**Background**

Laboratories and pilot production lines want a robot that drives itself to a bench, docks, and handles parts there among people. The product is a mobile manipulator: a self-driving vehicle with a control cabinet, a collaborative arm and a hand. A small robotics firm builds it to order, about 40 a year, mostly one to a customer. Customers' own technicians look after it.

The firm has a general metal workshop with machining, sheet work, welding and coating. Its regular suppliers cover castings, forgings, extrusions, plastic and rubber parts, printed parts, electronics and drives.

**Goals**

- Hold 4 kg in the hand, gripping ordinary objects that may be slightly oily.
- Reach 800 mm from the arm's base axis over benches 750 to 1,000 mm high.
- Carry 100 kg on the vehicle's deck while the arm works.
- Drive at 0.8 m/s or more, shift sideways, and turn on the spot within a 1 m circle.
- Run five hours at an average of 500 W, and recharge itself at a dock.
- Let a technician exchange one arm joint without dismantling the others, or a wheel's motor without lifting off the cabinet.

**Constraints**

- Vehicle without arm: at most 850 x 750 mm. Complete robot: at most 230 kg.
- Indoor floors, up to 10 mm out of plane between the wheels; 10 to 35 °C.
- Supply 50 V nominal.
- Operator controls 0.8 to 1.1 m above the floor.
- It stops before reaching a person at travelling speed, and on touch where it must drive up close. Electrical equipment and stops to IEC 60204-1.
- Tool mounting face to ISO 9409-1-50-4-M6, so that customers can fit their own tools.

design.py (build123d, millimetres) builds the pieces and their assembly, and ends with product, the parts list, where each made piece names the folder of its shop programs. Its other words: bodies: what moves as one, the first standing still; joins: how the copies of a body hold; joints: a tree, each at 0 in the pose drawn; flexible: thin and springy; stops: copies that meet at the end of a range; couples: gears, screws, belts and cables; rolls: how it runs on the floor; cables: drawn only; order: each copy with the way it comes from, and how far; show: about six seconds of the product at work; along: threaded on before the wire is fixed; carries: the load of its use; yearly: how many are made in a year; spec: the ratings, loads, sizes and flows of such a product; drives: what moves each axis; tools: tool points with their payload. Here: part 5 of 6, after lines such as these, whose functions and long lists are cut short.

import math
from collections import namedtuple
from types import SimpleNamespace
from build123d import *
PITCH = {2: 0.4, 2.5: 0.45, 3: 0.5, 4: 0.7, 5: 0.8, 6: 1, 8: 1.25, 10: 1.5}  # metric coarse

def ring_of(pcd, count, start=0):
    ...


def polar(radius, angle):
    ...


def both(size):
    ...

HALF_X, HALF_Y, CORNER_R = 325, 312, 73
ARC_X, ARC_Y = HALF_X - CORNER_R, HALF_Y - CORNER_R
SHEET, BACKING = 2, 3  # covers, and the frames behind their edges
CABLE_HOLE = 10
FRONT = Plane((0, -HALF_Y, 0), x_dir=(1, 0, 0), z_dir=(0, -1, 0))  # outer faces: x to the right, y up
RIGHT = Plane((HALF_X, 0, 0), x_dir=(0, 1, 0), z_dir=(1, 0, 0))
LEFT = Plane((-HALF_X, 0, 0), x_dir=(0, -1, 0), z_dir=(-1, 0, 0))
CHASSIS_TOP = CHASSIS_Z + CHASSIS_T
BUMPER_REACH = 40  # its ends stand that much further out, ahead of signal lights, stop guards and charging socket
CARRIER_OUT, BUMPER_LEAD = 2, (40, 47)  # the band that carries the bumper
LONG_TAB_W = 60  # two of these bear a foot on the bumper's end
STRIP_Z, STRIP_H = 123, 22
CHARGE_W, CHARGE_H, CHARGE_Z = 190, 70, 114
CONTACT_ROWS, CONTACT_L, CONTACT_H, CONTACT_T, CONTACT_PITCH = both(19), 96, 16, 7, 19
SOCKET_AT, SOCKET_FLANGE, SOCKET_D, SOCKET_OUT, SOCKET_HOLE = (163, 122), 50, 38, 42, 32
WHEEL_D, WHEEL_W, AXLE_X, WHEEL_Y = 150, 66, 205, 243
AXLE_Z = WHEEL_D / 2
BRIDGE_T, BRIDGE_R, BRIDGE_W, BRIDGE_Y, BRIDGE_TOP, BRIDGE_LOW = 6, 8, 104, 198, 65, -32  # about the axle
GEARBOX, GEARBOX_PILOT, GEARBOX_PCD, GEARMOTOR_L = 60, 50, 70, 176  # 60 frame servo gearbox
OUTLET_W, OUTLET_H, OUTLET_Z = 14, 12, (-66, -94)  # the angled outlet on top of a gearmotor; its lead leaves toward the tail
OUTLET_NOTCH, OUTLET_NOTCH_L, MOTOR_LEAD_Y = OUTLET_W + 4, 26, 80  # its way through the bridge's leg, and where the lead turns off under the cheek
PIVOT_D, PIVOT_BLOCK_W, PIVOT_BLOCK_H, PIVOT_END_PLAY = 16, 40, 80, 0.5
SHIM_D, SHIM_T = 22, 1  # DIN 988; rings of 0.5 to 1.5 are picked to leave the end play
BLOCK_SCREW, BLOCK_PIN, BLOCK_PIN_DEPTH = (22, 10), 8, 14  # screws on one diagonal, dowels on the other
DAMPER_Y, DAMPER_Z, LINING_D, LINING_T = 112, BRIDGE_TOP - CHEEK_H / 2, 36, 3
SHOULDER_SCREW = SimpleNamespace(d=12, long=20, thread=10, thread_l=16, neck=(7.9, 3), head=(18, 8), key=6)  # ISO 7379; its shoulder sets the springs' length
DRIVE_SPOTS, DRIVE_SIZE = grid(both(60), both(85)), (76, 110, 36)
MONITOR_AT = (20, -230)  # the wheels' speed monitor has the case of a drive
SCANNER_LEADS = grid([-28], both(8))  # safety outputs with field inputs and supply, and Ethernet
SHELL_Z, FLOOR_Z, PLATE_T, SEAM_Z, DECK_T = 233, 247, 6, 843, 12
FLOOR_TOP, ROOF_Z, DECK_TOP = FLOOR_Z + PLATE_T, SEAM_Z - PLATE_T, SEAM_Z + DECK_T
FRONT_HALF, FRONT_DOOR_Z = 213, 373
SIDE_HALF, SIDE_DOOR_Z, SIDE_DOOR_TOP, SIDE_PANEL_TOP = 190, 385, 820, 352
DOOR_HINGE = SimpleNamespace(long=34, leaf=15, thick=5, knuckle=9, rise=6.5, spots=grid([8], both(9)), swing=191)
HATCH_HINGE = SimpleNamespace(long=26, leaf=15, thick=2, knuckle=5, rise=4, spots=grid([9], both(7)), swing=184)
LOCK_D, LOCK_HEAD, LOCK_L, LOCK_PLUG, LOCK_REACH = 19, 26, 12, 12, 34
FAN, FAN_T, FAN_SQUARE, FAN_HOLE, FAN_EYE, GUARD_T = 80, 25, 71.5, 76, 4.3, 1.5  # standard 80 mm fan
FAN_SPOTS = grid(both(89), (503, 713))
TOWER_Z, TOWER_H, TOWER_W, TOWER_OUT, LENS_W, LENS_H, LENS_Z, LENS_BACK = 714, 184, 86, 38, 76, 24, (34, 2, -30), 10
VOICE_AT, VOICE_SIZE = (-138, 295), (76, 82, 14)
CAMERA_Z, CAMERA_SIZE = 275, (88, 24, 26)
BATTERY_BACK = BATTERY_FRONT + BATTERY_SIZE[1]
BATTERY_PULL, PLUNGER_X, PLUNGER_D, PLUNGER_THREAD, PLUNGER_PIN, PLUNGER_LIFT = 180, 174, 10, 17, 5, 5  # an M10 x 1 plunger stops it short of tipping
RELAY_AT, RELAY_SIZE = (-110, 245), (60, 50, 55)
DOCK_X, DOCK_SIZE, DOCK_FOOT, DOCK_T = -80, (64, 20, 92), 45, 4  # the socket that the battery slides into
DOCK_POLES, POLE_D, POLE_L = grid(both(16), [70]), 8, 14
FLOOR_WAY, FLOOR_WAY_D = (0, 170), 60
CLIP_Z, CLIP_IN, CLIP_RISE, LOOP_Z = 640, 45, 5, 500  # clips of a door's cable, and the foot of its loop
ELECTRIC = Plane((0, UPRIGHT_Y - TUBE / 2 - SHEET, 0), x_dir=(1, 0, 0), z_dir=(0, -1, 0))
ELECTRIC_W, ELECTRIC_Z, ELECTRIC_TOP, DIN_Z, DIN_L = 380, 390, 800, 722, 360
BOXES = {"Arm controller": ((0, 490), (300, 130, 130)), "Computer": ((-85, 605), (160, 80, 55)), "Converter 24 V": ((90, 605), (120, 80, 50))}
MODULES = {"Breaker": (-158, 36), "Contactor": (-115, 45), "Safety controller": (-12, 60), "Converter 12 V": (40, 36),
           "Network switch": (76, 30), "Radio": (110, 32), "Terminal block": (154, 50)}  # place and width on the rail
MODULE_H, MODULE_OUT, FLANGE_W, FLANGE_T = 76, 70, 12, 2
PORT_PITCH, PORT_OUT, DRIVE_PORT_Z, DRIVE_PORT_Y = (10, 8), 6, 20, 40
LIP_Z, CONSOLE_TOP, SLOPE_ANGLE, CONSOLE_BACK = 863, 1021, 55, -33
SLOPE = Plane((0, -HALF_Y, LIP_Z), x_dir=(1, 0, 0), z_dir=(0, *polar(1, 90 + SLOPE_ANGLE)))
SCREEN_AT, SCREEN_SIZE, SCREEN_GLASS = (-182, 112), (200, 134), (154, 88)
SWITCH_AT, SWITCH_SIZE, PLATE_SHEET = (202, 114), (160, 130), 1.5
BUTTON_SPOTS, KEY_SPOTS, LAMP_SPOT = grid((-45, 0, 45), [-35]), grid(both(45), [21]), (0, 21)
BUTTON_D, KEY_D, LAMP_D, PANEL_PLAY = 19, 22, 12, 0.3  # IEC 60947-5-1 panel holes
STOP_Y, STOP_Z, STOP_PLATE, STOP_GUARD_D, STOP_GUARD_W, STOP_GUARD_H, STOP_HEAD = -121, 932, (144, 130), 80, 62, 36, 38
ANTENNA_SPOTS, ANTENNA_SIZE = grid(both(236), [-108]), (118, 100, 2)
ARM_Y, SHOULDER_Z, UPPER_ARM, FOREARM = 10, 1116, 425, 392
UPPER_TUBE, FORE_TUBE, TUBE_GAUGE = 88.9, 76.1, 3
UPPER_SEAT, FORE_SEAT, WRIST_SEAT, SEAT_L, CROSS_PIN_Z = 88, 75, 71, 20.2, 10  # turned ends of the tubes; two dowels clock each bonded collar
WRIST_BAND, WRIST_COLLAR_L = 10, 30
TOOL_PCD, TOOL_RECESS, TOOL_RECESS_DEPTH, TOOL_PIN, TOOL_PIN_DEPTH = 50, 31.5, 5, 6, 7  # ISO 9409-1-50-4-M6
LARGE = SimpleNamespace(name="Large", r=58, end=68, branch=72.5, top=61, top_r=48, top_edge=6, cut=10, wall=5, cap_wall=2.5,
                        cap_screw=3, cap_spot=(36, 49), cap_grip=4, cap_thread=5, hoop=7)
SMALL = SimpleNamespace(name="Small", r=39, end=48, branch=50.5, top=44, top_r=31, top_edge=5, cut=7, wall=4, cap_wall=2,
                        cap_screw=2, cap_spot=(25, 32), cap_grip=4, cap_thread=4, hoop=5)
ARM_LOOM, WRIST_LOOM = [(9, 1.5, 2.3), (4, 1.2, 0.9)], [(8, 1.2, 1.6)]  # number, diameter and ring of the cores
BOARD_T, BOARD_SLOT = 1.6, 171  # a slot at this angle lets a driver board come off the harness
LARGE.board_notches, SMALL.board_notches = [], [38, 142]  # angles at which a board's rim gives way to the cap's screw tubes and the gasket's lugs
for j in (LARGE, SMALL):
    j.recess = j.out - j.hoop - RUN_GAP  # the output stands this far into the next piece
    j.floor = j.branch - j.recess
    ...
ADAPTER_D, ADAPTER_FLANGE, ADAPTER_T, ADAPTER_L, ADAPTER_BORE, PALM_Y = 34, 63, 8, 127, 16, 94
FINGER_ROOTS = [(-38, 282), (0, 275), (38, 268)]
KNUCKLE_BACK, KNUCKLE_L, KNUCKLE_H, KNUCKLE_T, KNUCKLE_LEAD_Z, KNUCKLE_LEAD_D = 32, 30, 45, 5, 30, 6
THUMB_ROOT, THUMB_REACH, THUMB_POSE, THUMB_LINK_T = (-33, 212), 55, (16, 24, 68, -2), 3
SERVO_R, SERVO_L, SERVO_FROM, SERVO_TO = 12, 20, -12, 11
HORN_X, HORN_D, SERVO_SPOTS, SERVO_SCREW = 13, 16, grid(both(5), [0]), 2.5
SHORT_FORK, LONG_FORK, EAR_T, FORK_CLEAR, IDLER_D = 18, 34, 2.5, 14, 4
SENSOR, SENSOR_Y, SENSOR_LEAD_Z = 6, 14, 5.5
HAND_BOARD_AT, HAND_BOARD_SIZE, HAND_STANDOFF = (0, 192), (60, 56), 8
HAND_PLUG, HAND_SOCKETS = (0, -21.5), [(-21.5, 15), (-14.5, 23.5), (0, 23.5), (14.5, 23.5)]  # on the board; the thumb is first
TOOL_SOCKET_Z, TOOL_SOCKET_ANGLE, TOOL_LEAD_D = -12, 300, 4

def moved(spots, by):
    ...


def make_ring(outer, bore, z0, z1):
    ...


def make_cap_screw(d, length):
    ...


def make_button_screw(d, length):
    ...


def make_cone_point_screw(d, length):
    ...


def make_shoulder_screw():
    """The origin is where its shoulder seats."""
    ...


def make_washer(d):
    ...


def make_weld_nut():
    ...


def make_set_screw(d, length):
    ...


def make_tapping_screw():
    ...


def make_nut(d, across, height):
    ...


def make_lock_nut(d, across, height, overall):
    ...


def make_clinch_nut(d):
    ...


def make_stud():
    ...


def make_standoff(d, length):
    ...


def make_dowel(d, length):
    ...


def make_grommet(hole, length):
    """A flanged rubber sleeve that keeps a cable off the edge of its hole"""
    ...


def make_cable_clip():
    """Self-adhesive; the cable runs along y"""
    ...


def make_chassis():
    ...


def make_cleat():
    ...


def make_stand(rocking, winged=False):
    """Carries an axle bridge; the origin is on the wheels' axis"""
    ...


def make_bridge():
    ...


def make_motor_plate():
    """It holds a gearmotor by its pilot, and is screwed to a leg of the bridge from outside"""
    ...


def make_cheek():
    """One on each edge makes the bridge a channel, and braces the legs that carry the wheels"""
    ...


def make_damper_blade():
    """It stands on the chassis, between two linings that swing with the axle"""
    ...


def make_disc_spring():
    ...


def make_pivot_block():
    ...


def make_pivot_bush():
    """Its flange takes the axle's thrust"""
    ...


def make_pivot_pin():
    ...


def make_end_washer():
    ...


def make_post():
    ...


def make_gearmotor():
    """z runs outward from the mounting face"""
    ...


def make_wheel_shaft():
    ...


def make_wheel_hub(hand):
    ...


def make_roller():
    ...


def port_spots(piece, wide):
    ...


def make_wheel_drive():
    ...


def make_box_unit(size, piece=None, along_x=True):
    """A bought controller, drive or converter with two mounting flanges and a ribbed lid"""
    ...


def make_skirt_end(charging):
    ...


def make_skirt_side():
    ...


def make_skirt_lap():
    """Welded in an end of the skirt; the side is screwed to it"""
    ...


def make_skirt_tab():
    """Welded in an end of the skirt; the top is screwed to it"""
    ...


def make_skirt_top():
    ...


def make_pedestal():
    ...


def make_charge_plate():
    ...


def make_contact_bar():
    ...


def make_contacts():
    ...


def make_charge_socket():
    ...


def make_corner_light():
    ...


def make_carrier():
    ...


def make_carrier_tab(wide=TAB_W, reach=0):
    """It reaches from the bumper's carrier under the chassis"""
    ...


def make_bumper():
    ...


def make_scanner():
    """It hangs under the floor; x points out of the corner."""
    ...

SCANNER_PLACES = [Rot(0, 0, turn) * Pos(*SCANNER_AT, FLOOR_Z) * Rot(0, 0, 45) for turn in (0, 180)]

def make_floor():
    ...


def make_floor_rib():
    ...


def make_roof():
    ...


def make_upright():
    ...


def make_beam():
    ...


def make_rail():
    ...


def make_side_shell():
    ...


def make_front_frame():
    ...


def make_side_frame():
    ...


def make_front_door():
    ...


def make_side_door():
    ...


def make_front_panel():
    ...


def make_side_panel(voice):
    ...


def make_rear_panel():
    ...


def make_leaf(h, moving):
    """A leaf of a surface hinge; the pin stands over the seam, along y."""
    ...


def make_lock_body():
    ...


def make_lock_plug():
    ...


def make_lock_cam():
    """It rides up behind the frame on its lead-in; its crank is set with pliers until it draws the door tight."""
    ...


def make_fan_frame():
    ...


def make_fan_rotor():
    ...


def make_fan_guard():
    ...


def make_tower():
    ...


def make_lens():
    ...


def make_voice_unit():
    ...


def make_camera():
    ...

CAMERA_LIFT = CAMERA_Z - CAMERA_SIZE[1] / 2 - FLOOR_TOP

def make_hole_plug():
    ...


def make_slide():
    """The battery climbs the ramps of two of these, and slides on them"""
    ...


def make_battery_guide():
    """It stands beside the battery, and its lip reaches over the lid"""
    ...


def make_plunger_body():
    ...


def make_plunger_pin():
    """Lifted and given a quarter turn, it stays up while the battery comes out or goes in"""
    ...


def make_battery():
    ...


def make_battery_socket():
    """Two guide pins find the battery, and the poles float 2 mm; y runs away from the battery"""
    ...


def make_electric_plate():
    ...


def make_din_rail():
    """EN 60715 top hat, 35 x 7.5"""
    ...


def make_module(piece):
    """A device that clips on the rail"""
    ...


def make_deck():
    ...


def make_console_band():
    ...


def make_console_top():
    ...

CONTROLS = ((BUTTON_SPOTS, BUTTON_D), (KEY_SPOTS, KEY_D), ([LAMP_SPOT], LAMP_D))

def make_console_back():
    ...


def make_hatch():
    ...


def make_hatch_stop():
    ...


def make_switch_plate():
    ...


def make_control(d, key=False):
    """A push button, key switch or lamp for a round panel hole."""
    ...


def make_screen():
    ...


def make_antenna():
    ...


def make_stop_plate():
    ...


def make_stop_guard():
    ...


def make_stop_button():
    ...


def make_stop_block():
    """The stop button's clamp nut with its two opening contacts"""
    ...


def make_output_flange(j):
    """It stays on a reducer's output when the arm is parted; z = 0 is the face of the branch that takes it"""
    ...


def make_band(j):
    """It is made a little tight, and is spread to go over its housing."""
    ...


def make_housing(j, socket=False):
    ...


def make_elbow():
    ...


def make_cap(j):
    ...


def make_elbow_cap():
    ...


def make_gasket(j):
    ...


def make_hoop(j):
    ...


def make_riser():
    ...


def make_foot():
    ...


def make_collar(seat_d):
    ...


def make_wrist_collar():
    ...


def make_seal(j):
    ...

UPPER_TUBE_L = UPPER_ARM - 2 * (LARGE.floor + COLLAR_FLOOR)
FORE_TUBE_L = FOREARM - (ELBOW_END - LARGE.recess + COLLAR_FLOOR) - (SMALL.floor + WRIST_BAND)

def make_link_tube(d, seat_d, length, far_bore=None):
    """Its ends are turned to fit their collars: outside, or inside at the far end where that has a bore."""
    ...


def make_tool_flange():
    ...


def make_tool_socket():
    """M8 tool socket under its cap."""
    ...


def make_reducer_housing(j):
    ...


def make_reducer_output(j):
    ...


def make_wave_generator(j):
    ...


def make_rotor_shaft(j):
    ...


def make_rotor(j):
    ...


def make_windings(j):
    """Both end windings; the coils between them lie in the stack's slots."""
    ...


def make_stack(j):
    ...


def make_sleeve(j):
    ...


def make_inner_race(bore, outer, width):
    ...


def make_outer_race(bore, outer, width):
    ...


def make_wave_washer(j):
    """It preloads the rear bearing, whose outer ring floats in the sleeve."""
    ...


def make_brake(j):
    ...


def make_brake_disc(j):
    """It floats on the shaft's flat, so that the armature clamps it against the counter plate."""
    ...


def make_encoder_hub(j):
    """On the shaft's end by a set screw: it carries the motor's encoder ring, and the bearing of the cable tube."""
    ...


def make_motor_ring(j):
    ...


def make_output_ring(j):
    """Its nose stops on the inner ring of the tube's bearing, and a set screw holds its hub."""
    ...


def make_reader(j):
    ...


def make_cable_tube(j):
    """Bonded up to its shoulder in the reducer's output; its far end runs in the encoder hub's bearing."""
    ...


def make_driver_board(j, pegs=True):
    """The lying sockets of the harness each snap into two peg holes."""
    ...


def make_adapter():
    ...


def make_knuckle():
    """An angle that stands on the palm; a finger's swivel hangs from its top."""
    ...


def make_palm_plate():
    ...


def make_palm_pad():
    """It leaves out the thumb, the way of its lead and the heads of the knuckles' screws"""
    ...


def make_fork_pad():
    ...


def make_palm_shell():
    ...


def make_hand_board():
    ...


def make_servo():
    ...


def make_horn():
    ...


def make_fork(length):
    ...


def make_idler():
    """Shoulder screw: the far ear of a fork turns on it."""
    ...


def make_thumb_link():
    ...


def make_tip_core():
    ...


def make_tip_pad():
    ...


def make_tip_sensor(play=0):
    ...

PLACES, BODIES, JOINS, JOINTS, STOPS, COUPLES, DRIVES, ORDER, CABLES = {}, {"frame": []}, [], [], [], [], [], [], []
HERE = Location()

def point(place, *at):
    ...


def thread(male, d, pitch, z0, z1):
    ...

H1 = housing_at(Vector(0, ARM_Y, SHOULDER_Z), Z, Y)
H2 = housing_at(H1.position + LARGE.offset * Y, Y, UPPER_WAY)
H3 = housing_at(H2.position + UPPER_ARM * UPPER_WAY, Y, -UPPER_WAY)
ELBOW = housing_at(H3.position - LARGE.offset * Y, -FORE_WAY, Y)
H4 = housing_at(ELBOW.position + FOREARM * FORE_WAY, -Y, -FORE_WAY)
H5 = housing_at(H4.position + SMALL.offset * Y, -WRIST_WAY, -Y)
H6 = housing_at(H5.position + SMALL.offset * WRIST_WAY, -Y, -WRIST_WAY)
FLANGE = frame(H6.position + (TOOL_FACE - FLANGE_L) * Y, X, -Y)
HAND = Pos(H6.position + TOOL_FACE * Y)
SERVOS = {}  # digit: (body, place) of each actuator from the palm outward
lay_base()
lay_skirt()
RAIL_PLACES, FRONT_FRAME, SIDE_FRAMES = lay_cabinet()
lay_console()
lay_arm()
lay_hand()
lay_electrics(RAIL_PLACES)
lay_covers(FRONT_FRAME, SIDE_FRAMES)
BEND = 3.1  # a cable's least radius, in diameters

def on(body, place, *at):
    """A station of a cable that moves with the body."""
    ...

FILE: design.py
def cable(d, *stations, colour="black"):
    """Straight runs between the stations, with a round bend at each; a bare point is fixed to the frame."""
    stations = [station if isinstance(station[0], str) else ("frame", Vector(station)) for station in stations]
    ways = [(b - a).normalized() for (_, a), (_, b) in zip(stations, stations[1:])]
    through = [(*stations[0], ways[0])]
    for (body, at), before, after in zip(stations[1:], ways, ways[1:]):
        reach = BEND * d * math.tan(math.radians(before.get_angle(after) / 2))
        through += [(body, at - before * reach, before), (body, at + after * reach, after)] if reach > 0.05 else [(body, at, after)]
    through.append((*stations[-1], ways[-1]))
    CABLES.append({"d": d, "finish": f"{colour} rubber", "through": [[body, [round(v, 2) for v in at], [round(v, 4) for v in way]] for body, at, way in through]})


PLATE_Y = ELECTRIC.origin.Y
NOSE_Y, LANE_Y, LOW_LANE, HIGH_LANE = PLATE_Y - MODULE_OUT, 98, 400, 785
DOCK_BACK, DOCK_TOP, OVER_BRIDGE = BATTERY_BACK + DOCK_SIZE[1], FLOOR_TOP + DOCK_SIZE[2], 151
DRIVE_Z, DRIVE_HALF = CHASSIS_TOP + DRIVE_PORT_Z, (DRIVE_SIZE[0] / 2 + PORT_OUT, DRIVE_SIZE[1] / 2 + PORT_OUT)  # at the plugs
FREE_PORTS = {}


def terminal(piece, level=None):
    """The next free socket on the front of a device, and the way to it from the cable lane at that level."""
    if piece in MODULES:
        (x, wide), z, y = MODULES[piece], DIN_Z, NOSE_Y
    else:
        (x, z), (wide, _, deep) = BOXES[piece]
        y = PLATE_Y - deep
    u, v = next(FREE_PORTS.setdefault(piece, iter(port_spots(piece, wide))))
    lane = min(LANE_Y, y - 30) - 0.75 * (v + 2 * PORT_PITCH[1])
    return [(x + u, lane, level)] * (level is not None) + [(x + u, lane, z + v), (x + u, y - PORT_OUT, z + v)]


def jumper(d, x0, x1, side, y, colour):
    """Between two top (side 1) or bottom terminals of devices on the rail."""
    z = DIN_Z + side * MODULE_H / 2
    cable(d, (x0, y, z), (x0, y, z + side * 4 * d), (x1, y, z + side * 4 * d), (x1, y, z), colour=colour)


def up_from_base(x, y, top=LOW_LANE):
    """Through the hole in the cabinet's floor."""
    return [(FLOOR_WAY[0] + x, FLOOR_WAY[1] + y, z) for z in (OVER_BRIDGE, top)]


def lay_supply():
    breaker, contactor, bus = (MODULES[piece][0] for piece in ("Breaker", "Contactor", "Terminal block"))
    second = contactor + MODULES["Contactor"][1] + 2
    for pole, x, colour in ((DOCK_X - 16, breaker - 12, "red"), (DOCK_X + 16, bus + 16, "black")):
        y = BATTERY_BACK + DOCK_SIZE[1] / 2
        cable(6, (pole, y, DOCK_TOP), (pole, y, 380), (x, 145, 380), (x, 145, DIN_Z - 10), (x, NOSE_Y, DIN_Z - 10), colour=colour)
    jumper(6, breaker - 4, contactor + 4, 1, 205, "red")
    jumper(6, contactor - 4, second + 4, -1, 205, "red")
    jumper(6, second + 4, bus - 10, 1, 205, "red")
    jumper(4, breaker - 4, bus + 10, 1, 222, "red")
    jumper(4, MODULES["Converter 12 V"][0], bus - 18, -1, 200, "black")
    (x, z), (_, high, _) = BOXES["Converter 24 V"]
    cable(5, (bus - 14, 220, DIN_Z - MODULE_H / 2), (bus - 14, 220, z + high / 2))
    (_, z), (wide, high, _) = BOXES["Arm controller"]
    cable(8, (bus - 16, NOSE_Y, DIN_Z - 10), (bus - 16, 135, DIN_Z - 10), (bus - 16, 135, z + high / 2))
    cable(4, (bus - 4, NOSE_Y, DIN_Z - 22), (bus - 4, 150, DIN_Z - 22), (bus - 4, 150, z + high / 2), colour="red")  # the arm's auxiliary rail
    for side in both(1):  # each side's drives hang on one cable
        y, x, drive_y = 200 + 12 * side, bus + 20, DRIVE_SPOTS[-1][1]
        plug_x = side * (DRIVE_SPOTS[-1][0] - DRIVE_SIZE[0] / 4)
        cable(8, (plug_x, drive_y + DRIVE_HALF[1], DRIVE_Z), (plug_x, 180, DRIVE_Z), (plug_x, 180, 105), *up_from_base(7 * side, 19, 290), (x, y, 380), (x, y, DIN_Z - MODULE_H / 2))
        cable(8, *[(plug_x, end * (drive_y - DRIVE_HALF[1]), DRIVE_Z) for end in both(1)])
    for x, y in DRIVE_SPOTS:
        side, end, body = math.copysign(1, x), math.copysign(1, y), "rocker" if x > 0 else "frame"
        edge, plug_y, z = abs(x) + DRIVE_HALF[0], y + end * DRIVE_PORT_Y, AXLE_Z + (GEARBOX + OUTLET_H) / 2
        over_motor = [on(body, HERE, side * u, end * v, z) for u, v in ((AXLE_X - GEARBOX / 2, MOTOR_LEAD_Y), (AXLE_X, MOTOR_LEAD_Y), (AXLE_X, BRIDGE_Y + OUTLET_Z[1]))]
        cable(6, (side * edge, plug_y, DRIVE_Z), (side * (edge + 20), plug_y, DRIVE_Z), *over_motor, colour="orange")
    (relay_x, relay_y), (wide, deep, high) = RELAY_AT, RELAY_SIZE
    for v, side, colour in zip(CONTACT_ROWS, both(1), ("black", "red")):  # each pole of the bars goes through the relay
        z, y, level = CHARGE_Z + v, 8 * side, 291 - 6 * side
        cable(6, (SHEET - HALF_X - 1, 0, z), (-297, 0, z), (-268 + 10 * (side - 1), y, OVER_BRIDGE), (-140 + 5 * side, y, OVER_BRIDGE), *up_from_base(-20, y, level),
              (-20, relay_y + y, level), (relay_x + wide / 2, relay_y + y, level), colour=colour)
        cable(6, *[(DOCK_X - 18 + 6 * side, y, 290) for y in (relay_y - deep / 2, DOCK_BACK)], colour=colour)
    for side, colour in zip(both(1), ("black", "red")):
        y, z, x, v, level = 5 * side - SOCKET_AT[0], SOCKET_AT[1], DOCK_X + 6 - 6 * side, 4 * side - 2, 320 + 5 * side
        cable(6, (16 - HALF_X, y, z), (-294, y, z), (-268, y, OVER_BRIDGE), (-185 - 3 * side, y, OVER_BRIDGE), *up_from_base(-9, v, level), (x, FLOOR_WAY[1] + v, level), (x, DOCK_BACK, level), colour=colour)
    z = SOCKET_AT[1] + 8
    cable(3, (16 - HALF_X, -SOCKET_AT[0], z), (-297, -SOCKET_AT[0], z), (-274, -SOCKET_AT[0] - 12, OVER_BRIDGE), (-172, -SOCKET_AT[0] - 12, OVER_BRIDGE), *up_from_base(-1, -9),
          *terminal("Safety controller", LOW_LANE), colour="grey")  # pilot contact of the charging socket
    x, y = moved(port_spots("Charge relay", wide), RELAY_AT)[0]
    cable(3, (x, y, FLOOR_TOP + high + PORT_OUT), (x, y, LOW_LANE), *terminal("Safety controller", LOW_LANE), colour="grey")
    x, y = DOCK_X + 6, BATTERY_BACK + DOCK_SIZE[1] / 2
    cable(4, (x, y, DOCK_TOP), (x, y, LOW_LANE), *terminal("Computer", LOW_LANE), colour="purple")  # the battery's CAN


def lay_signals():
    safety = "Safety controller"
    for source, load in (("Converter 24 V", safety), ("Converter 24 V", "Network switch"), ("Converter 24 V", "Radio"), ("Converter 24 V", "Arm controller"), ("Converter 12 V", "Computer"),
                         ("Computer", "Network switch"), ("Computer", safety), ("Network switch", "Arm controller"), (safety, "Arm controller"), (safety, "Contactor")):
        cable(4, *terminal(source)[::-1], *terminal(load), colour="grey")
    cable(4, *terminal(safety)[::-1], *terminal("Arm controller"), colour="yellow")  # the arm's brake rail
    *ports, link = [(x, y, CHASSIS_TOP + DRIVE_SIZE[2] + PORT_OUT) for x, y in moved(port_spots("Speed monitor", DRIVE_SIZE[0]), MONITOR_AT)]
    for (x, y), port in zip(DRIVE_SPOTS, ports):  # each wheel's encoder signals, from its drive to the speed monitor
        edge, lane, z = x + math.copysign(DRIVE_HALF[0], x), x + math.copysign(DRIVE_HALF[0] + 16, x), 100 + 7 * (y > 0)
        cable(5, (edge, y, DRIVE_Z), (lane, y, DRIVE_Z), (lane, y, z), (*port[:2], z), port, colour="green")
    cable(5, link, (*link[:2], OVER_BRIDGE), *up_from_base(16, -3), *terminal(safety, LOW_LANE), colour="yellow")
    jumper(3, MODULES["Network switch"][0], MODULES["Radio"][0], 1, 192, "blue")
    jumper(3, MODULES["Contactor"][0] - 12, MODULES["Contactor"][0] + 60, 1, 192, "grey")
    x, y = DRIVE_SPOTS[1]
    start = [(x + DRIVE_HALF[0], y + DRIVE_PORT_Y, DRIVE_Z), (0, y + DRIVE_PORT_Y, DRIVE_Z), (0, y + DRIVE_PORT_Y, 105)]
    cable(5, *start, *up_from_base(-4, 8), *terminal(safety, LOW_LANE), colour="purple")
    start = [(-x - DRIVE_HALF[0], y - DRIVE_PORT_Y, DRIVE_Z), (0, y - DRIVE_PORT_Y, DRIVE_Z), (0, y - DRIVE_PORT_Y, 115)]
    cable(4, *start, *up_from_base(5, 6), *terminal("Computer", LOW_LANE), colour="purple")
    cable(5, *[(x - DRIVE_SIZE[0] / 4, end * (y - DRIVE_HALF[1]), DRIVE_Z) for end in both(1)], colour="purple")
    for y in both(y):
        cable(5, *[(side * (x + DRIVE_HALF[0]), y, DRIVE_Z) for side in both(1)], colour="purple")
    x, z = BUMPER_LEAD
    cable(4, (x, HALF_Y + CARRIER_OUT, z), (x, 250, z), *up_from_base(18, 12), *terminal(safety, LOW_LANE))
    x, y = polar(CORNER_R - 8, 25)
    for side in both(1):
        ends = [[(side * (ARC_X + reach * x), end * (ARC_Y + reach * y), STRIP_Z + STRIP_H / 2) for reach in (1, 0.7)] for end in both(1)]
        cable(4, *ends[0], *ends[1][::-1], colour="white")
        z = STRIP_Z + 5
        cable(4, (side * (ARC_X + x), ARC_Y + y, z), (side * 290, ARC_Y + 15, z), (side * 290, 130, OVER_BRIDGE), (side * 90, 130, OVER_BRIDGE), *up_from_base(10 * side + 4, -18),
              *terminal(safety, LOW_LANE), colour="white")
    for place in SCANNER_PLACES:
        for spot, piece, colour in zip(SCANNER_LEADS, (safety, "Network switch"), ("yellow", "blue")):
            x, y, _ = point(place, *spot, 0)
            cable(6, (x, y, FLOOR_Z), (x, y, 310), (0.9 * x, math.copysign(LANE_Y, y), LOW_LANE), *terminal(piece, LOW_LANE), colour=colour)
    for side in both(1):
        cable(4, (side * (HALF_X - CAMERA_SIZE[2]), 0, CAMERA_Z), (side * 220, 0, CAMERA_Z), (side * 220, 0, LOW_LANE), *terminal("Computer", LOW_LANE))
        cable(5, (side * (HALF_X - 45), STOP_Y, STOP_Z), (side * 240, STOP_Y, STOP_Z), (side * 240, -150, 880), (side * 240, -150, HIGH_LANE), *terminal(safety, HIGH_LANE), colour="yellow")
    y, z = VOICE_AT
    cable(4, (HALF_X, y, z), (215, y, z), (215, y, LOW_LANE), *terminal("Computer", LOW_LANE))
    for x, y in ANTENNA_SPOTS:
        cable(3, (x, y, CONSOLE_TOP + 1), (x, y, 980), (0.85 * x, -142, 880), (0.85 * x, -142, HIGH_LANE), *terminal("Radio", HIGH_LANE))
    backs = [(SCREEN_AT, -26, 6, "Computer")] + [(spot, PLATE_SHEET - 30, 3, safety) for spots, _ in CONTROLS for spot in moved(spots, SWITCH_AT)]
    x, y = DOCK_X - 6, BATTERY_BACK + DOCK_SIZE[1] / 2
    to_battery = [(x, LANE_Y - 30, HIGH_LANE), (x, LANE_Y - 30, 385), (x, y, 385), (x, y, DOCK_TOP)]  # the first key switches the battery on and off
    for spot, depth, d, piece in backs:
        x, y, z = point(SLOPE.location, *spot, depth - 22)
        end = to_battery if spot == moved(KEY_SPOTS, SWITCH_AT)[0] else terminal(piece, HIGH_LANE)
        cable(d, point(SLOPE.location, *spot, depth), (x, y, z), (x, y, HIGH_LANE), *end, colour="grey")
    for body, face in (("right door", RIGHT), ("left door", LEFT)):
        door_loop(body, face.location, SIDE_HALF, [(0, TOWER_Z, 0), (0, TOWER_Z, -20)])
    back = -SHEET - GUARD_T - FAN_T
    corners = [(x - FAN / 2, z, back + 5) for x, z in FAN_SPOTS]
    for (x, z, depth), (x_next, _, _) in zip(corners[:2], corners[2:]):
        cable(3, *[on("front door", FRONT.location, u, z, depth) for u in (x + FAN, x_next)])
    (x, low, depth), (_, high, _) = corners[:2]
    cable(3, *[on("front door", FRONT.location, x + FAN / 2, z, depth) for z in (low + FAN / 2, high - FAN / 2)])
    door_loop("front door", FRONT.location, FRONT_HALF, [corners[1]])


def door_loop(body, place, half, start):
    """From a clip on the door to one on the frame, 300 mm hang free; the open door needs 100."""
    (_, z, depth), door, post = start[-1], -SHEET - CLIP_RISE, -SHEET - BACKING - CLIP_RISE
    moving = [*start, (CLIP_IN - half, z, depth), (CLIP_IN - half, CLIP_Z + 25, door), (CLIP_IN - half, CLIP_Z - 15, door)]
    fixed = [(CLIP_IN - half, LOOP_Z, -30), (-half, LOOP_Z, post), (-half, CLIP_Z + 30, post), (55 - half, HIGH_LANE - 20, -90)]
    cable(4, *[on(body, place, *at) for at in moving], *[point(place, *at) for at in fixed], *terminal("Safety controller", HIGH_LANE - 20), colour="grey")


def harness(loom, *stations, count=None):
    """Loose cores side by side; they wind round each other as a joint turns."""
    stations = [station if isinstance(station[0], str) else ("frame", Vector(station)) for station in stations]
    ways = [(b - a).normalized() for (_, a), (_, b) in zip(stations, stations[1:])]
    for d, (u, v) in [(d, spot) for number, d, r in loom for spot in ring_of(2 * r, number)][:count]:
        side = Plane((0, 0, 0), z_dir=ways[0]).from_local_coords((u, v))
        core = [(stations[0][0], stations[0][1] + side)]
        for (body, at), before, after in zip(stations[1:], ways, ways[1:]):
            side -= before * side.dot(before + after) / before.dot(before + after)
            core.append((body, at + side))
            side -= after * side.dot(after)
        cable(d, *core, (stations[-1][0], stations[-1][1] + side))


def to_branch(j, housing, body):
    """From one plug, which faces the branch on a large board and lies across it on a small one, down past the motor to the branch's middle."""
    z = j.board_z + BOARD_T + j.plug_z - j.end
    way = [j.branch_plug, (0, j.lane)] if j is LARGE else [j.branch_plug, *j.loop]
    return [*(on(body, housing, x, y, z) for x, y in way), on(body, housing, 0, j.lane, 0)]

def through_joint(j, housing, body):
    """From the other plug over to the cable tube."""
    z = j.board_z + BOARD_T + j.plug_z - j.end
    return [on(body, housing, x, y, z) for x, y in (j.top_plug, (0, 0))]


def lay_harness():
    joints = [(LARGE, H1, "turret"), (LARGE, H2, "upper arm"), (LARGE, H3, "upper arm"), (SMALL, H4, "forearm"), (SMALL, H5, "inner wrist"), (SMALL, H6, "outer wrist")]
    base, shoulder, elbow, first, second, third = joints
    (_, z), (_, high, _) = BOXES["Arm controller"]
    harness(ARM_LOOM, (30, 120, z + high / 2), (30, 120, 620), (0, ARM_Y, 700), *through_joint(*base)[::-1])
    harness(ARM_LOOM, *to_branch(*base), *through_joint(*shoulder)[::-1])
    harness(ARM_LOOM, *to_branch(*shoulder), *to_branch(*elbow)[::-1])
    harness(WRIST_LOOM, *through_joint(*elbow), on("forearm", ELBOW, 0, 0, 0), *to_branch(*first)[::-1])
    harness(WRIST_LOOM, *through_joint(*first), *to_branch(*second)[::-1])
    harness(WRIST_LOOM, *through_joint(*second), *to_branch(*third)[::-1])
    plug_y, board_z = HAND_BOARD_AT[1] + HAND_PLUG[1], HAND_STANDOFF + BOARD_T
    harness(WRIST_LOOM, *through_joint(*third), *[on("hand", HAND, 0, y, z) for y, z in ((60, 0), (80, 3), (ADAPTER_L + 6, 3), (148, 33), (plug_y, 33), (plug_y, board_z))], count=5)
    for j, housing, body in joints:
        low = j.brake_end + 2
        for d, *way in ((j.lead_d - 1, (*j.lead_spot, j.stack_end + j.winding), (*j.lead_spot, j.board_z)), (1.6, (*j.brake_plug, j.brake_end), (*j.brake_plug, j.board_z)),
                        (1.2, (j.reader_holes.spots[0][0], -2 * j.screw - 1.5, low), (*polar(j.brake_pcd / 2 - 5, 243), low), (*j.reader_plug, low), (*j.reader_plug, j.board_z))):
            cable(d, *[on(body, housing, x, y, z - j.end) for x, y, z in way])
    j, top = SMALL, SMALL.board_z + BOARD_T - SMALL.end  # the tool socket's lead runs amid the cores
    way = [(0, 0, top + 9), (*j.tool_plug, top + 9), (*j.tool_plug, top)]
    cable(WRIST_LOOM[0][1], *[on("hand", FLANGE, *polar(r, TOOL_SOCKET_ANGLE), TOOL_SOCKET_Z) for r in (j.r - 7, 0)], *[on("outer wrist", H6, *at) for at in way])


def lay_hand_leads():
    """Each digit's actuators hang on one lead, which crosses the bending joints on their axes."""
    d, wide, board_z = 2.2, HORN_X + EAR_T + 3.8, HAND_STANDOFF + BOARD_T
    thumb, *plugs = moved(HAND_SOCKETS, HAND_BOARD_AT)
    for (x, y), plug in zip(FINGER_ROOTS, plugs):
        cable(d, *[on("hand", HAND, *at) for at in ((*plug, board_z), (*plug, KNUCKLE_LEAD_Z), (x, y - KNUCKLE_BACK - 8, KNUCKLE_LEAD_Z), (x, y - HORN_X + SERVO_FROM, KNUCKLE_LEAD_Z))])
    x, y = THUMB_ROOT
    cable(d, *[on("hand", HAND, *at) for at in ((*thumb, board_z), (*thumb, 22), (-7, thumb[1], 22), (-7, 224, 22), (-7, 224, -12), (-12, y, -12), (x + SERVO_R, y, -12))])
    (inner, first), (outer, second) = SERVOS["thumb"][:2]
    cable(d, on(inner, first, 0.2 - HORN_X, 0, 3), on(inner, first, -24, 0, 3), on(outer, second, 0, -SERVO_R - 9, 0), on(outer, second, 0, -SERVO_R, 0))
    for digit, servos in SERVOS.items():
        (body, swivel), *bends = servos[digit == "thumb":]
        start = [on(body, swivel, 0, 0, -SERVO_R), on(body, swivel, 0, 0, -SERVO_R - 9)]
        for body, case in bends:
            cable(d, *start, on(body, case, -wide, 0, 0), on(body, case, -wide, 16, -6), on(body, case, SERVO_FROM, 16, -6))
            start = [on(body, case, SERVO_FROM, 16, 6), on(body, case, -wide, 16, 6)]
        cable(1.2, on(body, case, 0, SERVO_L, SENSOR_LEAD_Z), on(body, case, 0, SERVO_L + SENSOR_Y, SENSOR_LEAD_Z))


lay_supply()
lay_signals()
lay_harness()
lay_hand_leads()


def standoff_threads(d, length):
    return [thread(True, d, PITCH[d], 0, -4), thread(False, d, PITCH[d], length, length - 6)]


def copies(name, piece):
    return [place * piece for place in PLACES[name]]


if __name__ == "__main__":
    assembly = Compound(children=[
        *copies("Chassis", make_chassis()),  # Chassis
        *copies("Cleat", make_cleat()),  # Cleat
        *copies("Console cleat", make_cleat()),  # Console cleat
        *copies("Pedestal cleat", make_cleat()),  # Pedestal cleat
        *copies("Axle stand", make_stand(False)),  # Axle stand
        *copies("Axle beam", make_stand(False, True)),  # Axle beam
        *copies("Pivot stand", make_stand(True)),  # Pivot stand
        *copies("Pivot beam", make_stand(True, True)),  # Pivot beam
        *copies("Axle bridge", make_bridge()),  # Axle bridge
        *copies("Bridge cheek", make_cheek()),  # Bridge cheek
        *copies("Motor plate", make_motor_plate()),  # Motor plate
        *copies("Pivot block", make_pivot_block()),  # Pivot block
        *copies("Pivot pin", make_pivot_pin()),  # Pivot pin
        *copies("End washer", make_end_washer()),  # End washer
        *copies("Pivot bush", make_pivot_bush()),  # Pivot bush
        *copies("Pivot dowel", make_dowel(BLOCK_PIN, BLOCK_PIN_DEPTH + BRIDGE_T)),  # Pivot dowel
        *copies("Shim ring", make_ring(SHIM_D, PIVOT_D + 0.1, 0, SHIM_T)),  # Shim ring
        *copies("Damper blade", make_damper_blade()),  # Damper blade
        *copies("Friction lining", make_ring(LINING_D, SHOULDER_SCREW.d + 0.5, 0, LINING_T)),  # Friction lining
        *copies("Pressure washer", make_washer(SHOULDER_SCREW.d)),  # Pressure washer
        *copies("Disc spring", make_disc_spring()),  # Disc spring
        *copies("Post", make_post()),  # Post
        *copies("Wheel gearmotor", make_gearmotor()),  # Wheel gearmotor
        *copies("Wheel shaft", make_wheel_shaft()),  # Wheel shaft
        *copies("Wheel hub, left", make_wheel_hub(1)),  # Wheel hub, left
        *copies("Roller, left", make_roller()),  # Roller, left
        *copies("Wheel hub, right", make_wheel_hub(-1)),  # Wheel hub, right
        *copies("Roller, right", make_roller()),  # Roller, right
        *copies("Wheel drive", make_wheel_drive()),  # Wheel drive
        *copies("Speed monitor", make_box_unit(DRIVE_SIZE, "Speed monitor", along_x=False)),  # Speed monitor
        *copies("Skirt top", make_skirt_top()),  # Skirt top
        *copies("Skirt end", make_skirt_end(False)),  # Skirt end
        *copies("Skirt end, charging", make_skirt_end(True)),  # Skirt end, charging
        *copies("Skirt side", make_skirt_side()),  # Skirt side
        *copies("Skirt lap", make_skirt_lap()),  # Skirt lap
        *copies("Skirt tab", make_skirt_tab()),  # Skirt tab
        *copies("Bumper carrier", make_carrier()),  # Bumper carrier
        *copies("Carrier tab", make_carrier_tab()),  # Carrier tab
        *copies("Long carrier tab", make_carrier_tab(LONG_TAB_W, BUMPER_REACH)),  # Long carrier tab
        *copies("Pedestal half", make_pedestal()),  # Pedestal half
        *copies("Charge plate", make_charge_plate()),  # Charge plate
        *copies("Contact bar", make_contact_bar()),  # Contact bar
        *copies("Contacts", make_contacts()),  # Contacts
        *copies("Charge socket", make_charge_socket()),  # Charge socket
        *copies("Corner light", make_corner_light()),  # Corner light
        *copies("Bumper", make_bumper()),  # Bumper
        *copies("Laser scanner", make_scanner()),  # Laser scanner
        *copies("Floor", make_floor()),  # Floor
        *copies("Floor rib", make_floor_rib()),  # Floor rib
        *copies("Roof", make_roof()),  # Roof
        *copies("Upright", make_upright()),  # Upright
        *copies("Rail", make_rail()),  # Rail
        *copies("Roof beam", make_beam()),  # Roof beam
        *copies("Front frame", make_front_frame()),  # Front frame
        *copies("Side frame", make_side_frame()),  # Side frame
        *copies("Side shell", make_side_shell()),  # Side shell
        *copies("Front door", make_front_door()),  # Front door
        *copies("Side door", make_side_door()),  # Side door
        *copies("Front panel", make_front_panel()),  # Front panel
        *copies("Side panel, right", make_side_panel(True)),  # Side panel, right
        *copies("Side panel, left", make_side_panel(False)),  # Side panel, left
        *copies("Rear panel", make_rear_panel()),  # Rear panel
        *copies("Door hinge, fixed leaf", make_leaf(DOOR_HINGE, False)),  # Door hinge, fixed leaf
        *copies("Door hinge, door leaf", make_leaf(DOOR_HINGE, True)),  # Door hinge, door leaf
        *copies("Hatch hinge, fixed leaf", make_leaf(HATCH_HINGE, False)),  # Hatch hinge, fixed leaf
        *copies("Hatch hinge, hatch leaf", make_leaf(HATCH_HINGE, True)),  # Hatch hinge, hatch leaf
        *copies("Lock body", make_lock_body()),  # Lock body
        *copies("Lock plug", make_lock_plug()),  # Lock plug
        *copies("Lock nut", make_nut(LOCK_D, 24, 4)),  # Lock nut
        *copies("Lock cam", make_lock_cam()),  # Lock cam
        *copies("Fan frame", make_fan_frame()),  # Fan frame
        *copies("Fan rotor", make_fan_rotor()),  # Fan rotor
        *copies("Fan guard", make_fan_guard()),  # Fan guard
        *copies("Signal light", make_tower()),  # Signal light
        *copies("Signal lens, red", make_lens()),  # Signal lens, red
        *copies("Signal lens, yellow", make_lens()),  # Signal lens, yellow
        *copies("Signal lens, green", make_lens()),  # Signal lens, green
        *copies("Voice unit", make_voice_unit()),  # Voice unit
        *copies("Depth camera", make_camera()),  # Depth camera
        *copies("Spacer", make_ring(6, 3.2, 0, CAMERA_LIFT)),  # Spacer
        *copies("Hole plug", make_hole_plug()),  # Hole plug
        *copies("Battery slide", make_slide()),  # Battery slide
        *copies("Battery guide", make_battery_guide()),  # Battery guide
        *copies("Plunger body", make_plunger_body()),  # Plunger body
        *copies("Plunger pin", make_plunger_pin()),  # Plunger pin
        *copies("Plunger nut", make_nut(PLUNGER_D, 17, 5)),  # Plunger nut
        *copies("Battery", make_battery()),  # Battery
        *copies("Battery socket", make_battery_socket()),  # Battery socket
        *copies("Battery pole", make_dowel(POLE_D, 2 * POLE_L)),  # Battery pole
        *copies("Charge relay", make_box_unit(RELAY_SIZE, "Charge relay", along_x=False)),  # Charge relay
        *copies("Electrical plate", make_electric_plate()),  # Electrical plate
        *copies("DIN rail", make_din_rail()),  # DIN rail
        *copies("Breaker", make_module("Breaker")),  # Breaker
        *copies("Contactor", make_module("Contactor")),  # Contactor
        *copies("Safety controller", make_module("Safety controller")),  # Safety controller
        *copies("Converter 12 V", make_module("Converter 12 V")),  # Converter 12 V
        *copies("Network switch", make_module("Network switch")),  # Network switch
        *copies("Radio", make_module("Radio")),  # Radio
        *copies("Terminal block", make_module("Terminal block")),  # Terminal block
        *copies("Arm controller", make_box_unit(BOXES["Arm controller"][1], "Arm controller")),  # Arm controller
        *copies("Computer", make_box_unit(BOXES["Computer"][1], "Computer")),  # Computer
        *copies("Converter 24 V", make_box_unit(BOXES["Converter 24 V"][1], "Converter 24 V")),  # Converter 24 V
        *copies("Deck", make_deck()),  # Deck
        *copies("Console top", make_console_top()),  # Console top
        *copies("Console band", make_console_band()),  # Console band
        *copies("Console back", make_console_back()),  # Console back
        *copies("Hatch", make_hatch()),  # Hatch
        *copies("Hatch stop", make_hatch_stop()),  # Hatch stop
        *copies("Switch plate", make_switch_plate()),  # Switch plate
        *copies("Stop plate", make_stop_plate()),  # Stop plate
        *copies("Push button", make_control(BUTTON_D)),  # Push button
        *copies("Push button nut", make_nut(BUTTON_D, BUTTON_D + 4, 3)),  # Push button nut
        *copies("Key switch", make_control(KEY_D, True)),  # Key switch
        *copies("Key switch nut", make_nut(KEY_D, KEY_D + 4, 3)),  # Key switch nut
        *copies("Pilot lamp", make_control(LAMP_D)),  # Pilot lamp
        *copies("Pilot lamp nut", make_nut(LAMP_D, LAMP_D + 4, 3)),  # Pilot lamp nut
        *copies("Touchscreen", make_screen()),  # Touchscreen
        *copies("Antenna", make_antenna()),  # Antenna
        *copies("Stop button", make_stop_button()),  # Stop button
        *copies("Stop contacts", make_stop_block()),  # Stop contacts
        *copies("Stop guard", make_stop_guard()),  # Stop guard
        *copies("Riser", make_riser()),  # Riser
        *copies("Foot", make_foot()),  # Foot
        *copies("Elbow", make_elbow()),  # Elbow
        *copies("Elbow cap", make_elbow_cap()),  # Elbow cap
        *copies("Upper tube", make_link_tube(UPPER_TUBE, UPPER_SEAT, UPPER_TUBE_L)),  # Upper tube
        *copies("Forearm tube", make_link_tube(FORE_TUBE, FORE_SEAT, FORE_TUBE_L, WRIST_SEAT)),  # Forearm tube
        *copies("Upper collar", make_collar(UPPER_SEAT)),  # Upper collar
        *copies("Forearm collar", make_collar(FORE_SEAT)),  # Forearm collar
        *copies("Wrist collar", make_wrist_collar()),  # Wrist collar
        *copies("Tool flange", make_tool_flange()),  # Tool flange
        *copies("Tool socket", make_tool_socket()),  # Tool socket
        *copies("Large housing", make_housing(LARGE)),  # Large housing
        *copies("Base housing", make_housing(LARGE, socket=True)),  # Base housing
        *copies("Large output flange", make_output_flange(LARGE)),  # Large output flange
        *copies("Large band", make_band(LARGE)),  # Large band
        *copies("Large cap, dark", make_cap(LARGE)),  # Large cap, dark
        *copies("Large cap, white", make_cap(LARGE)),  # Large cap, white
        *copies("Large gasket", make_gasket(LARGE)),  # Large gasket
        *copies("Large seal", make_seal(LARGE)),  # Large seal
        *copies("Large hoop, black", make_hoop(LARGE)),  # Large hoop, black
        *copies("Large hoop, white", make_hoop(LARGE)),  # Large hoop, white
        *copies("Large reducer housing", make_reducer_housing(LARGE)),  # Large reducer housing
        *copies("Large reducer output", make_reducer_output(LARGE)),  # Large reducer output
        *copies("Large wave generator", make_wave_generator(LARGE)),  # Large wave generator
        *copies("Large stator stack", make_stack(LARGE)),  # Large stator stack
        *copies("Large stator windings", make_windings(LARGE)),  # Large stator windings
        *copies("Large motor rotor", make_rotor(LARGE)),  # Large motor rotor
        *copies("Large rotor shaft", make_rotor_shaft(LARGE)),  # Large rotor shaft
        *copies("Large motor sleeve", make_sleeve(LARGE)),  # Large motor sleeve
        *copies("Large cable tube", make_cable_tube(LARGE)),  # Large cable tube
        *copies("Large bearing, inner ring", make_inner_race(*LARGE.bearing)),  # Large bearing, inner ring
        *copies("Large bearing, outer ring", make_outer_race(*LARGE.bearing)),  # Large bearing, outer ring
        *copies("Large wave washer", make_wave_washer(LARGE)),  # Large wave washer
        *copies("Large brake", make_brake(LARGE)),  # Large brake
        *copies("Large brake disc", make_brake_disc(LARGE)),  # Large brake disc
        *copies("Large encoder hub", make_encoder_hub(LARGE)),  # Large encoder hub
        *copies("Large tube bearing, inner ring", make_inner_race(*LARGE.tube_bearing)),  # Large tube bearing, inner ring
        *copies("Large tube bearing, outer ring", make_outer_race(*LARGE.tube_bearing)),  # Large tube bearing, outer ring
        *copies("Large motor encoder ring", make_motor_ring(LARGE)),  # Large motor encoder ring
        *copies("Large output encoder ring", make_output_ring(LARGE)),  # Large output encoder ring
        *copies("Large encoder reader", make_reader(LARGE)),  # Large encoder reader
        *copies("Large standoff", make_standoff(LARGE.screw, LARGE.standoff)),  # Large standoff
        *copies("Large dowel", make_dowel(LARGE.pin, 2 * LARGE.pin_depth)),  # Large dowel
        *copies("Large grommet", make_grommet(LARGE.branch_bore, LARGE.plate)),  # Large grommet
        *copies("Large driver board", make_driver_board(LARGE)),  # Large driver board
        *copies("Small housing", make_housing(SMALL)),  # Small housing
        *copies("Wrist housing", make_housing(SMALL, socket=True)),  # Wrist housing
        *copies("Small output flange", make_output_flange(SMALL)),  # Small output flange
        *copies("Small band", make_band(SMALL)),  # Small band
        *copies("Small cap, dark", make_cap(SMALL)),  # Small cap, dark
        *copies("Small cap, white", make_cap(SMALL)),  # Small cap, white
        *copies("Small gasket", make_gasket(SMALL)),  # Small gasket
        *copies("Small seal", make_seal(SMALL)),  # Small seal
        *copies("Small hoop, black", make_hoop(SMALL)),  # Small hoop, black
        *copies("Small hoop, white", make_hoop(SMALL)),  # Small hoop, white
        *copies("Small reducer housing", make_reducer_housing(SMALL)),  # Small reducer housing
        *copies("Small reducer output", make_reducer_output(SMALL)),  # Small reducer output
        *copies("Small wave generator", make_wave_generator(SMALL)),  # Small wave generator
        *copies("Small stator stack", make_stack(SMALL)),  # Small stator stack
        *copies("Small stator windings", make_windings(SMALL)),  # Small stator windings
        *copies("Small motor rotor", make_rotor(SMALL)),  # Small motor rotor
        *copies("Small rotor shaft", make_rotor_shaft(SMALL)),  # Small rotor shaft
        *copies("Small motor sleeve", make_sleeve(SMALL)),  # Small motor sleeve
        *copies("Small cable tube", make_cable_tube(SMALL)),  # Small cable tube
        *copies("Small bearing, inner ring", make_inner_race(*SMALL.bearing)),  # Small bearing, inner ring
        *copies("Small bearing, outer ring", make_outer_race(*SMALL.bearing)),  # Small bearing, outer ring
        *copies("Small wave washer", make_wave_washer(SMALL)),  # Small wave washer
        *copies("Small brake", make_brake(SMALL)),  # Small brake
        *copies("Small brake disc", make_brake_disc(SMALL)),  # Small brake disc
        *copies("Small encoder hub", make_encoder_hub(SMALL)),  # Small encoder hub
        *copies("Small tube bearing, inner ring", make_inner_race(*SMALL.tube_bearing)),  # Small tube bearing, inner ring
        *copies("Small tube bearing, outer ring", make_outer_race(*SMALL.tube_bearing)),  # Small tube bearing, outer ring
        *copies("Small motor encoder ring", make_motor_ring(SMALL)),  # Small motor encoder ring
        *copies("Small output encoder ring", make_output_ring(SMALL)),  # Small output encoder ring
        *copies("Small encoder reader", make_reader(SMALL)),  # Small encoder reader
        *copies("Small standoff", make_standoff(SMALL.screw, SMALL.standoff)),  # Small standoff
        *copies("Small dowel", make_dowel(SMALL.pin, 2 * SMALL.pin_depth)),  # Small dowel
        *copies("Small grommet", make_grommet(SMALL.branch_bore, SMALL.plate)),  # Small grommet
        *copies("Small driver board", make_driver_board(SMALL)),  # Small driver board
        *copies("Hand adapter", make_adapter()),  # Hand adapter
        *copies("Palm plate", make_palm_plate()),  # Palm plate
        *copies("Palm pad", make_palm_pad()),  # Palm pad
        *copies("Palm shell", make_palm_shell()),  # Palm shell
        *copies("Hand board", make_hand_board()),  # Hand board
        *copies("Hand standoff", make_standoff(2.5, HAND_STANDOFF)),  # Hand standoff
        *copies("Hand actuator", make_servo()),  # Hand actuator
        *copies("Hand actuator horn", make_horn()),  # Hand actuator horn
        *copies("Idler screw", make_idler()),  # Idler screw
        *copies("Knuckle", make_knuckle()),  # Knuckle
        *copies("Short fork", make_fork(SHORT_FORK)),  # Short fork
        *copies("Long fork", make_fork(LONG_FORK)),  # Long fork
        *copies("Fork pad", make_fork_pad()),  # Fork pad
        *copies("Thumb link", make_thumb_link()),  # Thumb link
        *copies("Fingertip core", make_tip_core()),  # Fingertip core
        *copies("Fingertip pad", make_tip_pad()),  # Fingertip pad
        *copies("Fingertip sensor", make_tip_sensor()),  # Fingertip sensor
        *copies("Finger grommet", make_grommet(KNUCKLE_LEAD_D, KNUCKLE_T)),  # Finger grommet
        *copies("Collar grommet", make_grommet(SMALL.branch_bore, WRIST_BAND)),  # Collar grommet
        *copies("Panel grommet", make_grommet(CABLE_HOLE, SHEET)),  # Panel grommet
        *copies("Floor grommet", make_grommet(FLOOR_WAY_D, PLATE_T)),  # Floor grommet
        *copies("Cable clip", make_cable_clip()),  # Cable clip
        *copies("Clinch nut M3", make_clinch_nut(3)),  # Clinch nut M3
        *copies("Clinch nut M4", make_clinch_nut(4)),  # Clinch nut M4
        *copies("Dowel", make_dowel(TOOL_PIN, 2 * TOOL_PIN_DEPTH)),  # Dowel
        *copies("Stud", make_stud()),  # Stud
        *copies("Nut M3", make_nut(3, 5.5, 2.4)),  # Nut M3
        *copies("Lock nut M4", make_lock_nut(4, 7, 3.2, 5)),  # Lock nut M4
        *copies("Weld nut M10", make_weld_nut()),  # Weld nut M10
        *copies("Washer M4", make_washer(4)),  # Washer M4
        *copies("Washer M5", make_washer(5)),  # Washer M5
        *copies("Washer M6", make_washer(6)),  # Washer M6
        *copies("Shoulder screw", make_shoulder_screw()),  # Shoulder screw
        *copies("Set screw M2x3", make_set_screw(2, 3)),  # Set screw M2x3
        *copies("Set screw M2.5x4", make_set_screw(2.5, 4)),  # Set screw M2.5x4
        *copies("Tapping screw", make_tapping_screw()),  # Tapping screw
        *copies("Cone-point screw M4x8", make_cone_point_screw(4, 8)),  # Cone-point screw M4x8
        *copies("Cone-point screw M6x12", make_cone_point_screw(6, 12)),  # Cone-point screw M6x12
        *copies("Button screw M2.5x6", make_button_screw(2.5, 6)),  # Button screw M2.5x6
        *copies("Button screw M2.5x8", make_button_screw(2.5, 8)),  # Button screw M2.5x8
        *copies("Button screw M2.5x10", make_button_screw(2.5, 10)),  # Button screw M2.5x10
        *copies("Button screw M3x5", make_button_screw(3, 5)),  # Button screw M3x5
        *copies("Button screw M3x6", make_button_screw(3, 6)),  # Button screw M3x6
        *copies("Button screw M3x8", make_button_screw(3, 8)),  # Button screw M3x8
        *copies("Button screw M3x10", make_button_screw(3, 10)),  # Button screw M3x10
        *copies("Button screw M4x6", make_button_screw(4, 6)),  # Button screw M4x6
        *copies("Button screw M4x8", make_button_screw(4, 8)),  # Button screw M4x8
        *copies("Button screw M4x10", make_button_screw(4, 10)),  # Button screw M4x10
        *copies("Button screw M4x35", make_button_screw(4, 35)),  # Button screw M4x35
        *copies("Cap screw M2x6", make_cap_screw(2, 6)),  # Cap screw M2x6
        *copies("Cap screw M2x8", make_cap_screw(2, 8)),  # Cap screw M2x8
        *copies("Cap screw M2.5x12", make_cap_screw(2.5, 12)),  # Cap screw M2.5x12
        *copies("Cap screw M2.5x16", make_cap_screw(2.5, 16)),  # Cap screw M2.5x16
        *copies("Cap screw M2.5x20", make_cap_screw(2.5, 20)),  # Cap screw M2.5x20
        *copies("Cap screw M3x8", make_cap_screw(3, 8)),  # Cap screw M3x8
        *copies("Cap screw M3x10", make_cap_screw(3, 10)),  # Cap screw M3x10
        *copies("Cap screw M3x12", make_cap_screw(3, 12)),  # Cap screw M3x12
        *copies("Cap screw M3x16", make_cap_screw(3, 16)),  # Cap screw M3x16
        *copies("Cap screw M3x20", make_cap_screw(3, 20)),  # Cap screw M3x20
        *copies("Cap screw M3x25", make_cap_screw(3, 25)),  # Cap screw M3x25
        *copies("Cap screw M3x30", make_cap_screw(3, 30)),  # Cap screw M3x30
        *copies("Cap screw M3x35", make_cap_screw(3, 35)),  # Cap screw M3x35
        *copies("Cap screw M4x8", make_cap_screw(4, 8)),  # Cap screw M4x8
        *copies("Cap screw M4x12", make_cap_screw(4, 12)),  # Cap screw M4x12
        *copies("Cap screw M4x16", make_cap_screw(4, 16)),  # Cap screw M4x16
        *copies("Cap screw M4x25", make_cap_screw(4, 25)),  # Cap screw M4x25
        *copies("Cap screw M4x50", make_cap_screw(4, 50)),  # Cap screw M4x50
        *copies("Cap screw M5x10", make_cap_screw(5, 10)),  # Cap screw M5x10
        *copies("Cap screw M5x12", make_cap_screw(5, 12)),  # Cap screw M5x12
        *copies("Cap screw M5x16", make_cap_screw(5, 16)),  # Cap screw M5x16
        *copies("Cap screw M6x16", make_cap_screw(6, 16)),  # Cap screw M6x16
        *copies("Cap screw M8x20", make_cap_screw(8, 20)),  # Cap screw M8x20
        *copies("Cap screw M8x25", make_cap_screw(8, 25)),  # Cap screw M8x25
        *copies("Cap screw M10x25", make_cap_screw(10, 25)),  # Cap screw M10x25
    ])

GRASP = {f"{digit} {k}": 35 for digit in ("index", "middle", "ring") for k in (2, 3, 4)} | {"thumb 1": 35, "thumb 4": 25}

product = {
    "name": "Mobile manipulator",
    "yearly": 40,
    "pieces": {
        "Chassis": {"folder": "chassis", "material": "mild steel S235", "finish": "black paint"},
        "Cleat": {"folder": "cleat", "material": "mild steel S235", "finish": "black paint"},
        "Console cleat": {"folder": "cleat", "material": "mild steel S235", "finish": "white paint"},
        "Pedestal cleat": {"folder": "cleat", "material": "mild steel S235", "finish": "#123a7c paint"},
        "Axle stand": {"folder": "axle_stand", "material": "mild steel S235", "finish": "black paint"},
        "Axle beam": {"folder": "axle_beam", "material": "mild steel S235", "finish": "black paint"},
        "Pivot stand": {"folder": "pivot_stand", "material": "mild steel S235", "finish": "black paint"},
        "Pivot beam": {"folder": "pivot_beam", "material": "mild steel S235", "finish": "black paint"},
        "Axle bridge": {"folder": "axle_bridge", "material": "mild steel S235", "finish": "dark grey paint"},
        "Bridge cheek": {"folder": "bridge_cheek", "material": "mild steel S235", "finish": "dark grey paint"},
        "Motor plate": {"folder": "motor_plate", "material": "mild steel S235", "finish": "zinc steel"},
        "Pivot block": {"folder": "pivot_block", "material": "aluminium 6061-T6", "finish": "aluminium"},
        "Pivot pin": {"folder": "pivot_pin", "material": "stainless steel 303", "finish": "stainless steel"},
        "End washer": {"folder": "end_washer", "material": "stainless steel 304", "finish": "stainless steel"},
        "Pivot bush": {"bought": "flanged sintered bronze bush 16 x 22 x 16, flange 28 x 3", "material": "sintered bronze", "finish": "bronze", "grams": 24},
        "Pivot dowel": {"bought": "ISO2338 8x20"},
        "Shim ring": {"bought": "shim ring 16 x 22 x 1, steel, DIN 988", "material": "mild steel", "finish": "bright steel", "grams": 1.4},
        "Damper blade": {"folder": "damper_blade", "material": "stainless steel 304", "finish": "stainless steel"},
        "Friction lining": {"bought": "friction washer 36 x 12.5 x 3, organic lining, friction 0.3", "material": "phenolic laminate", "finish": "dark grey plastic", "grams": 5},
        "Pressure washer": {"bought": "large or penny washer ISO7093 M12, 37 x 3, zinc steel", "material": "mild steel", "finish": "zinc steel", "grams": 22.2},
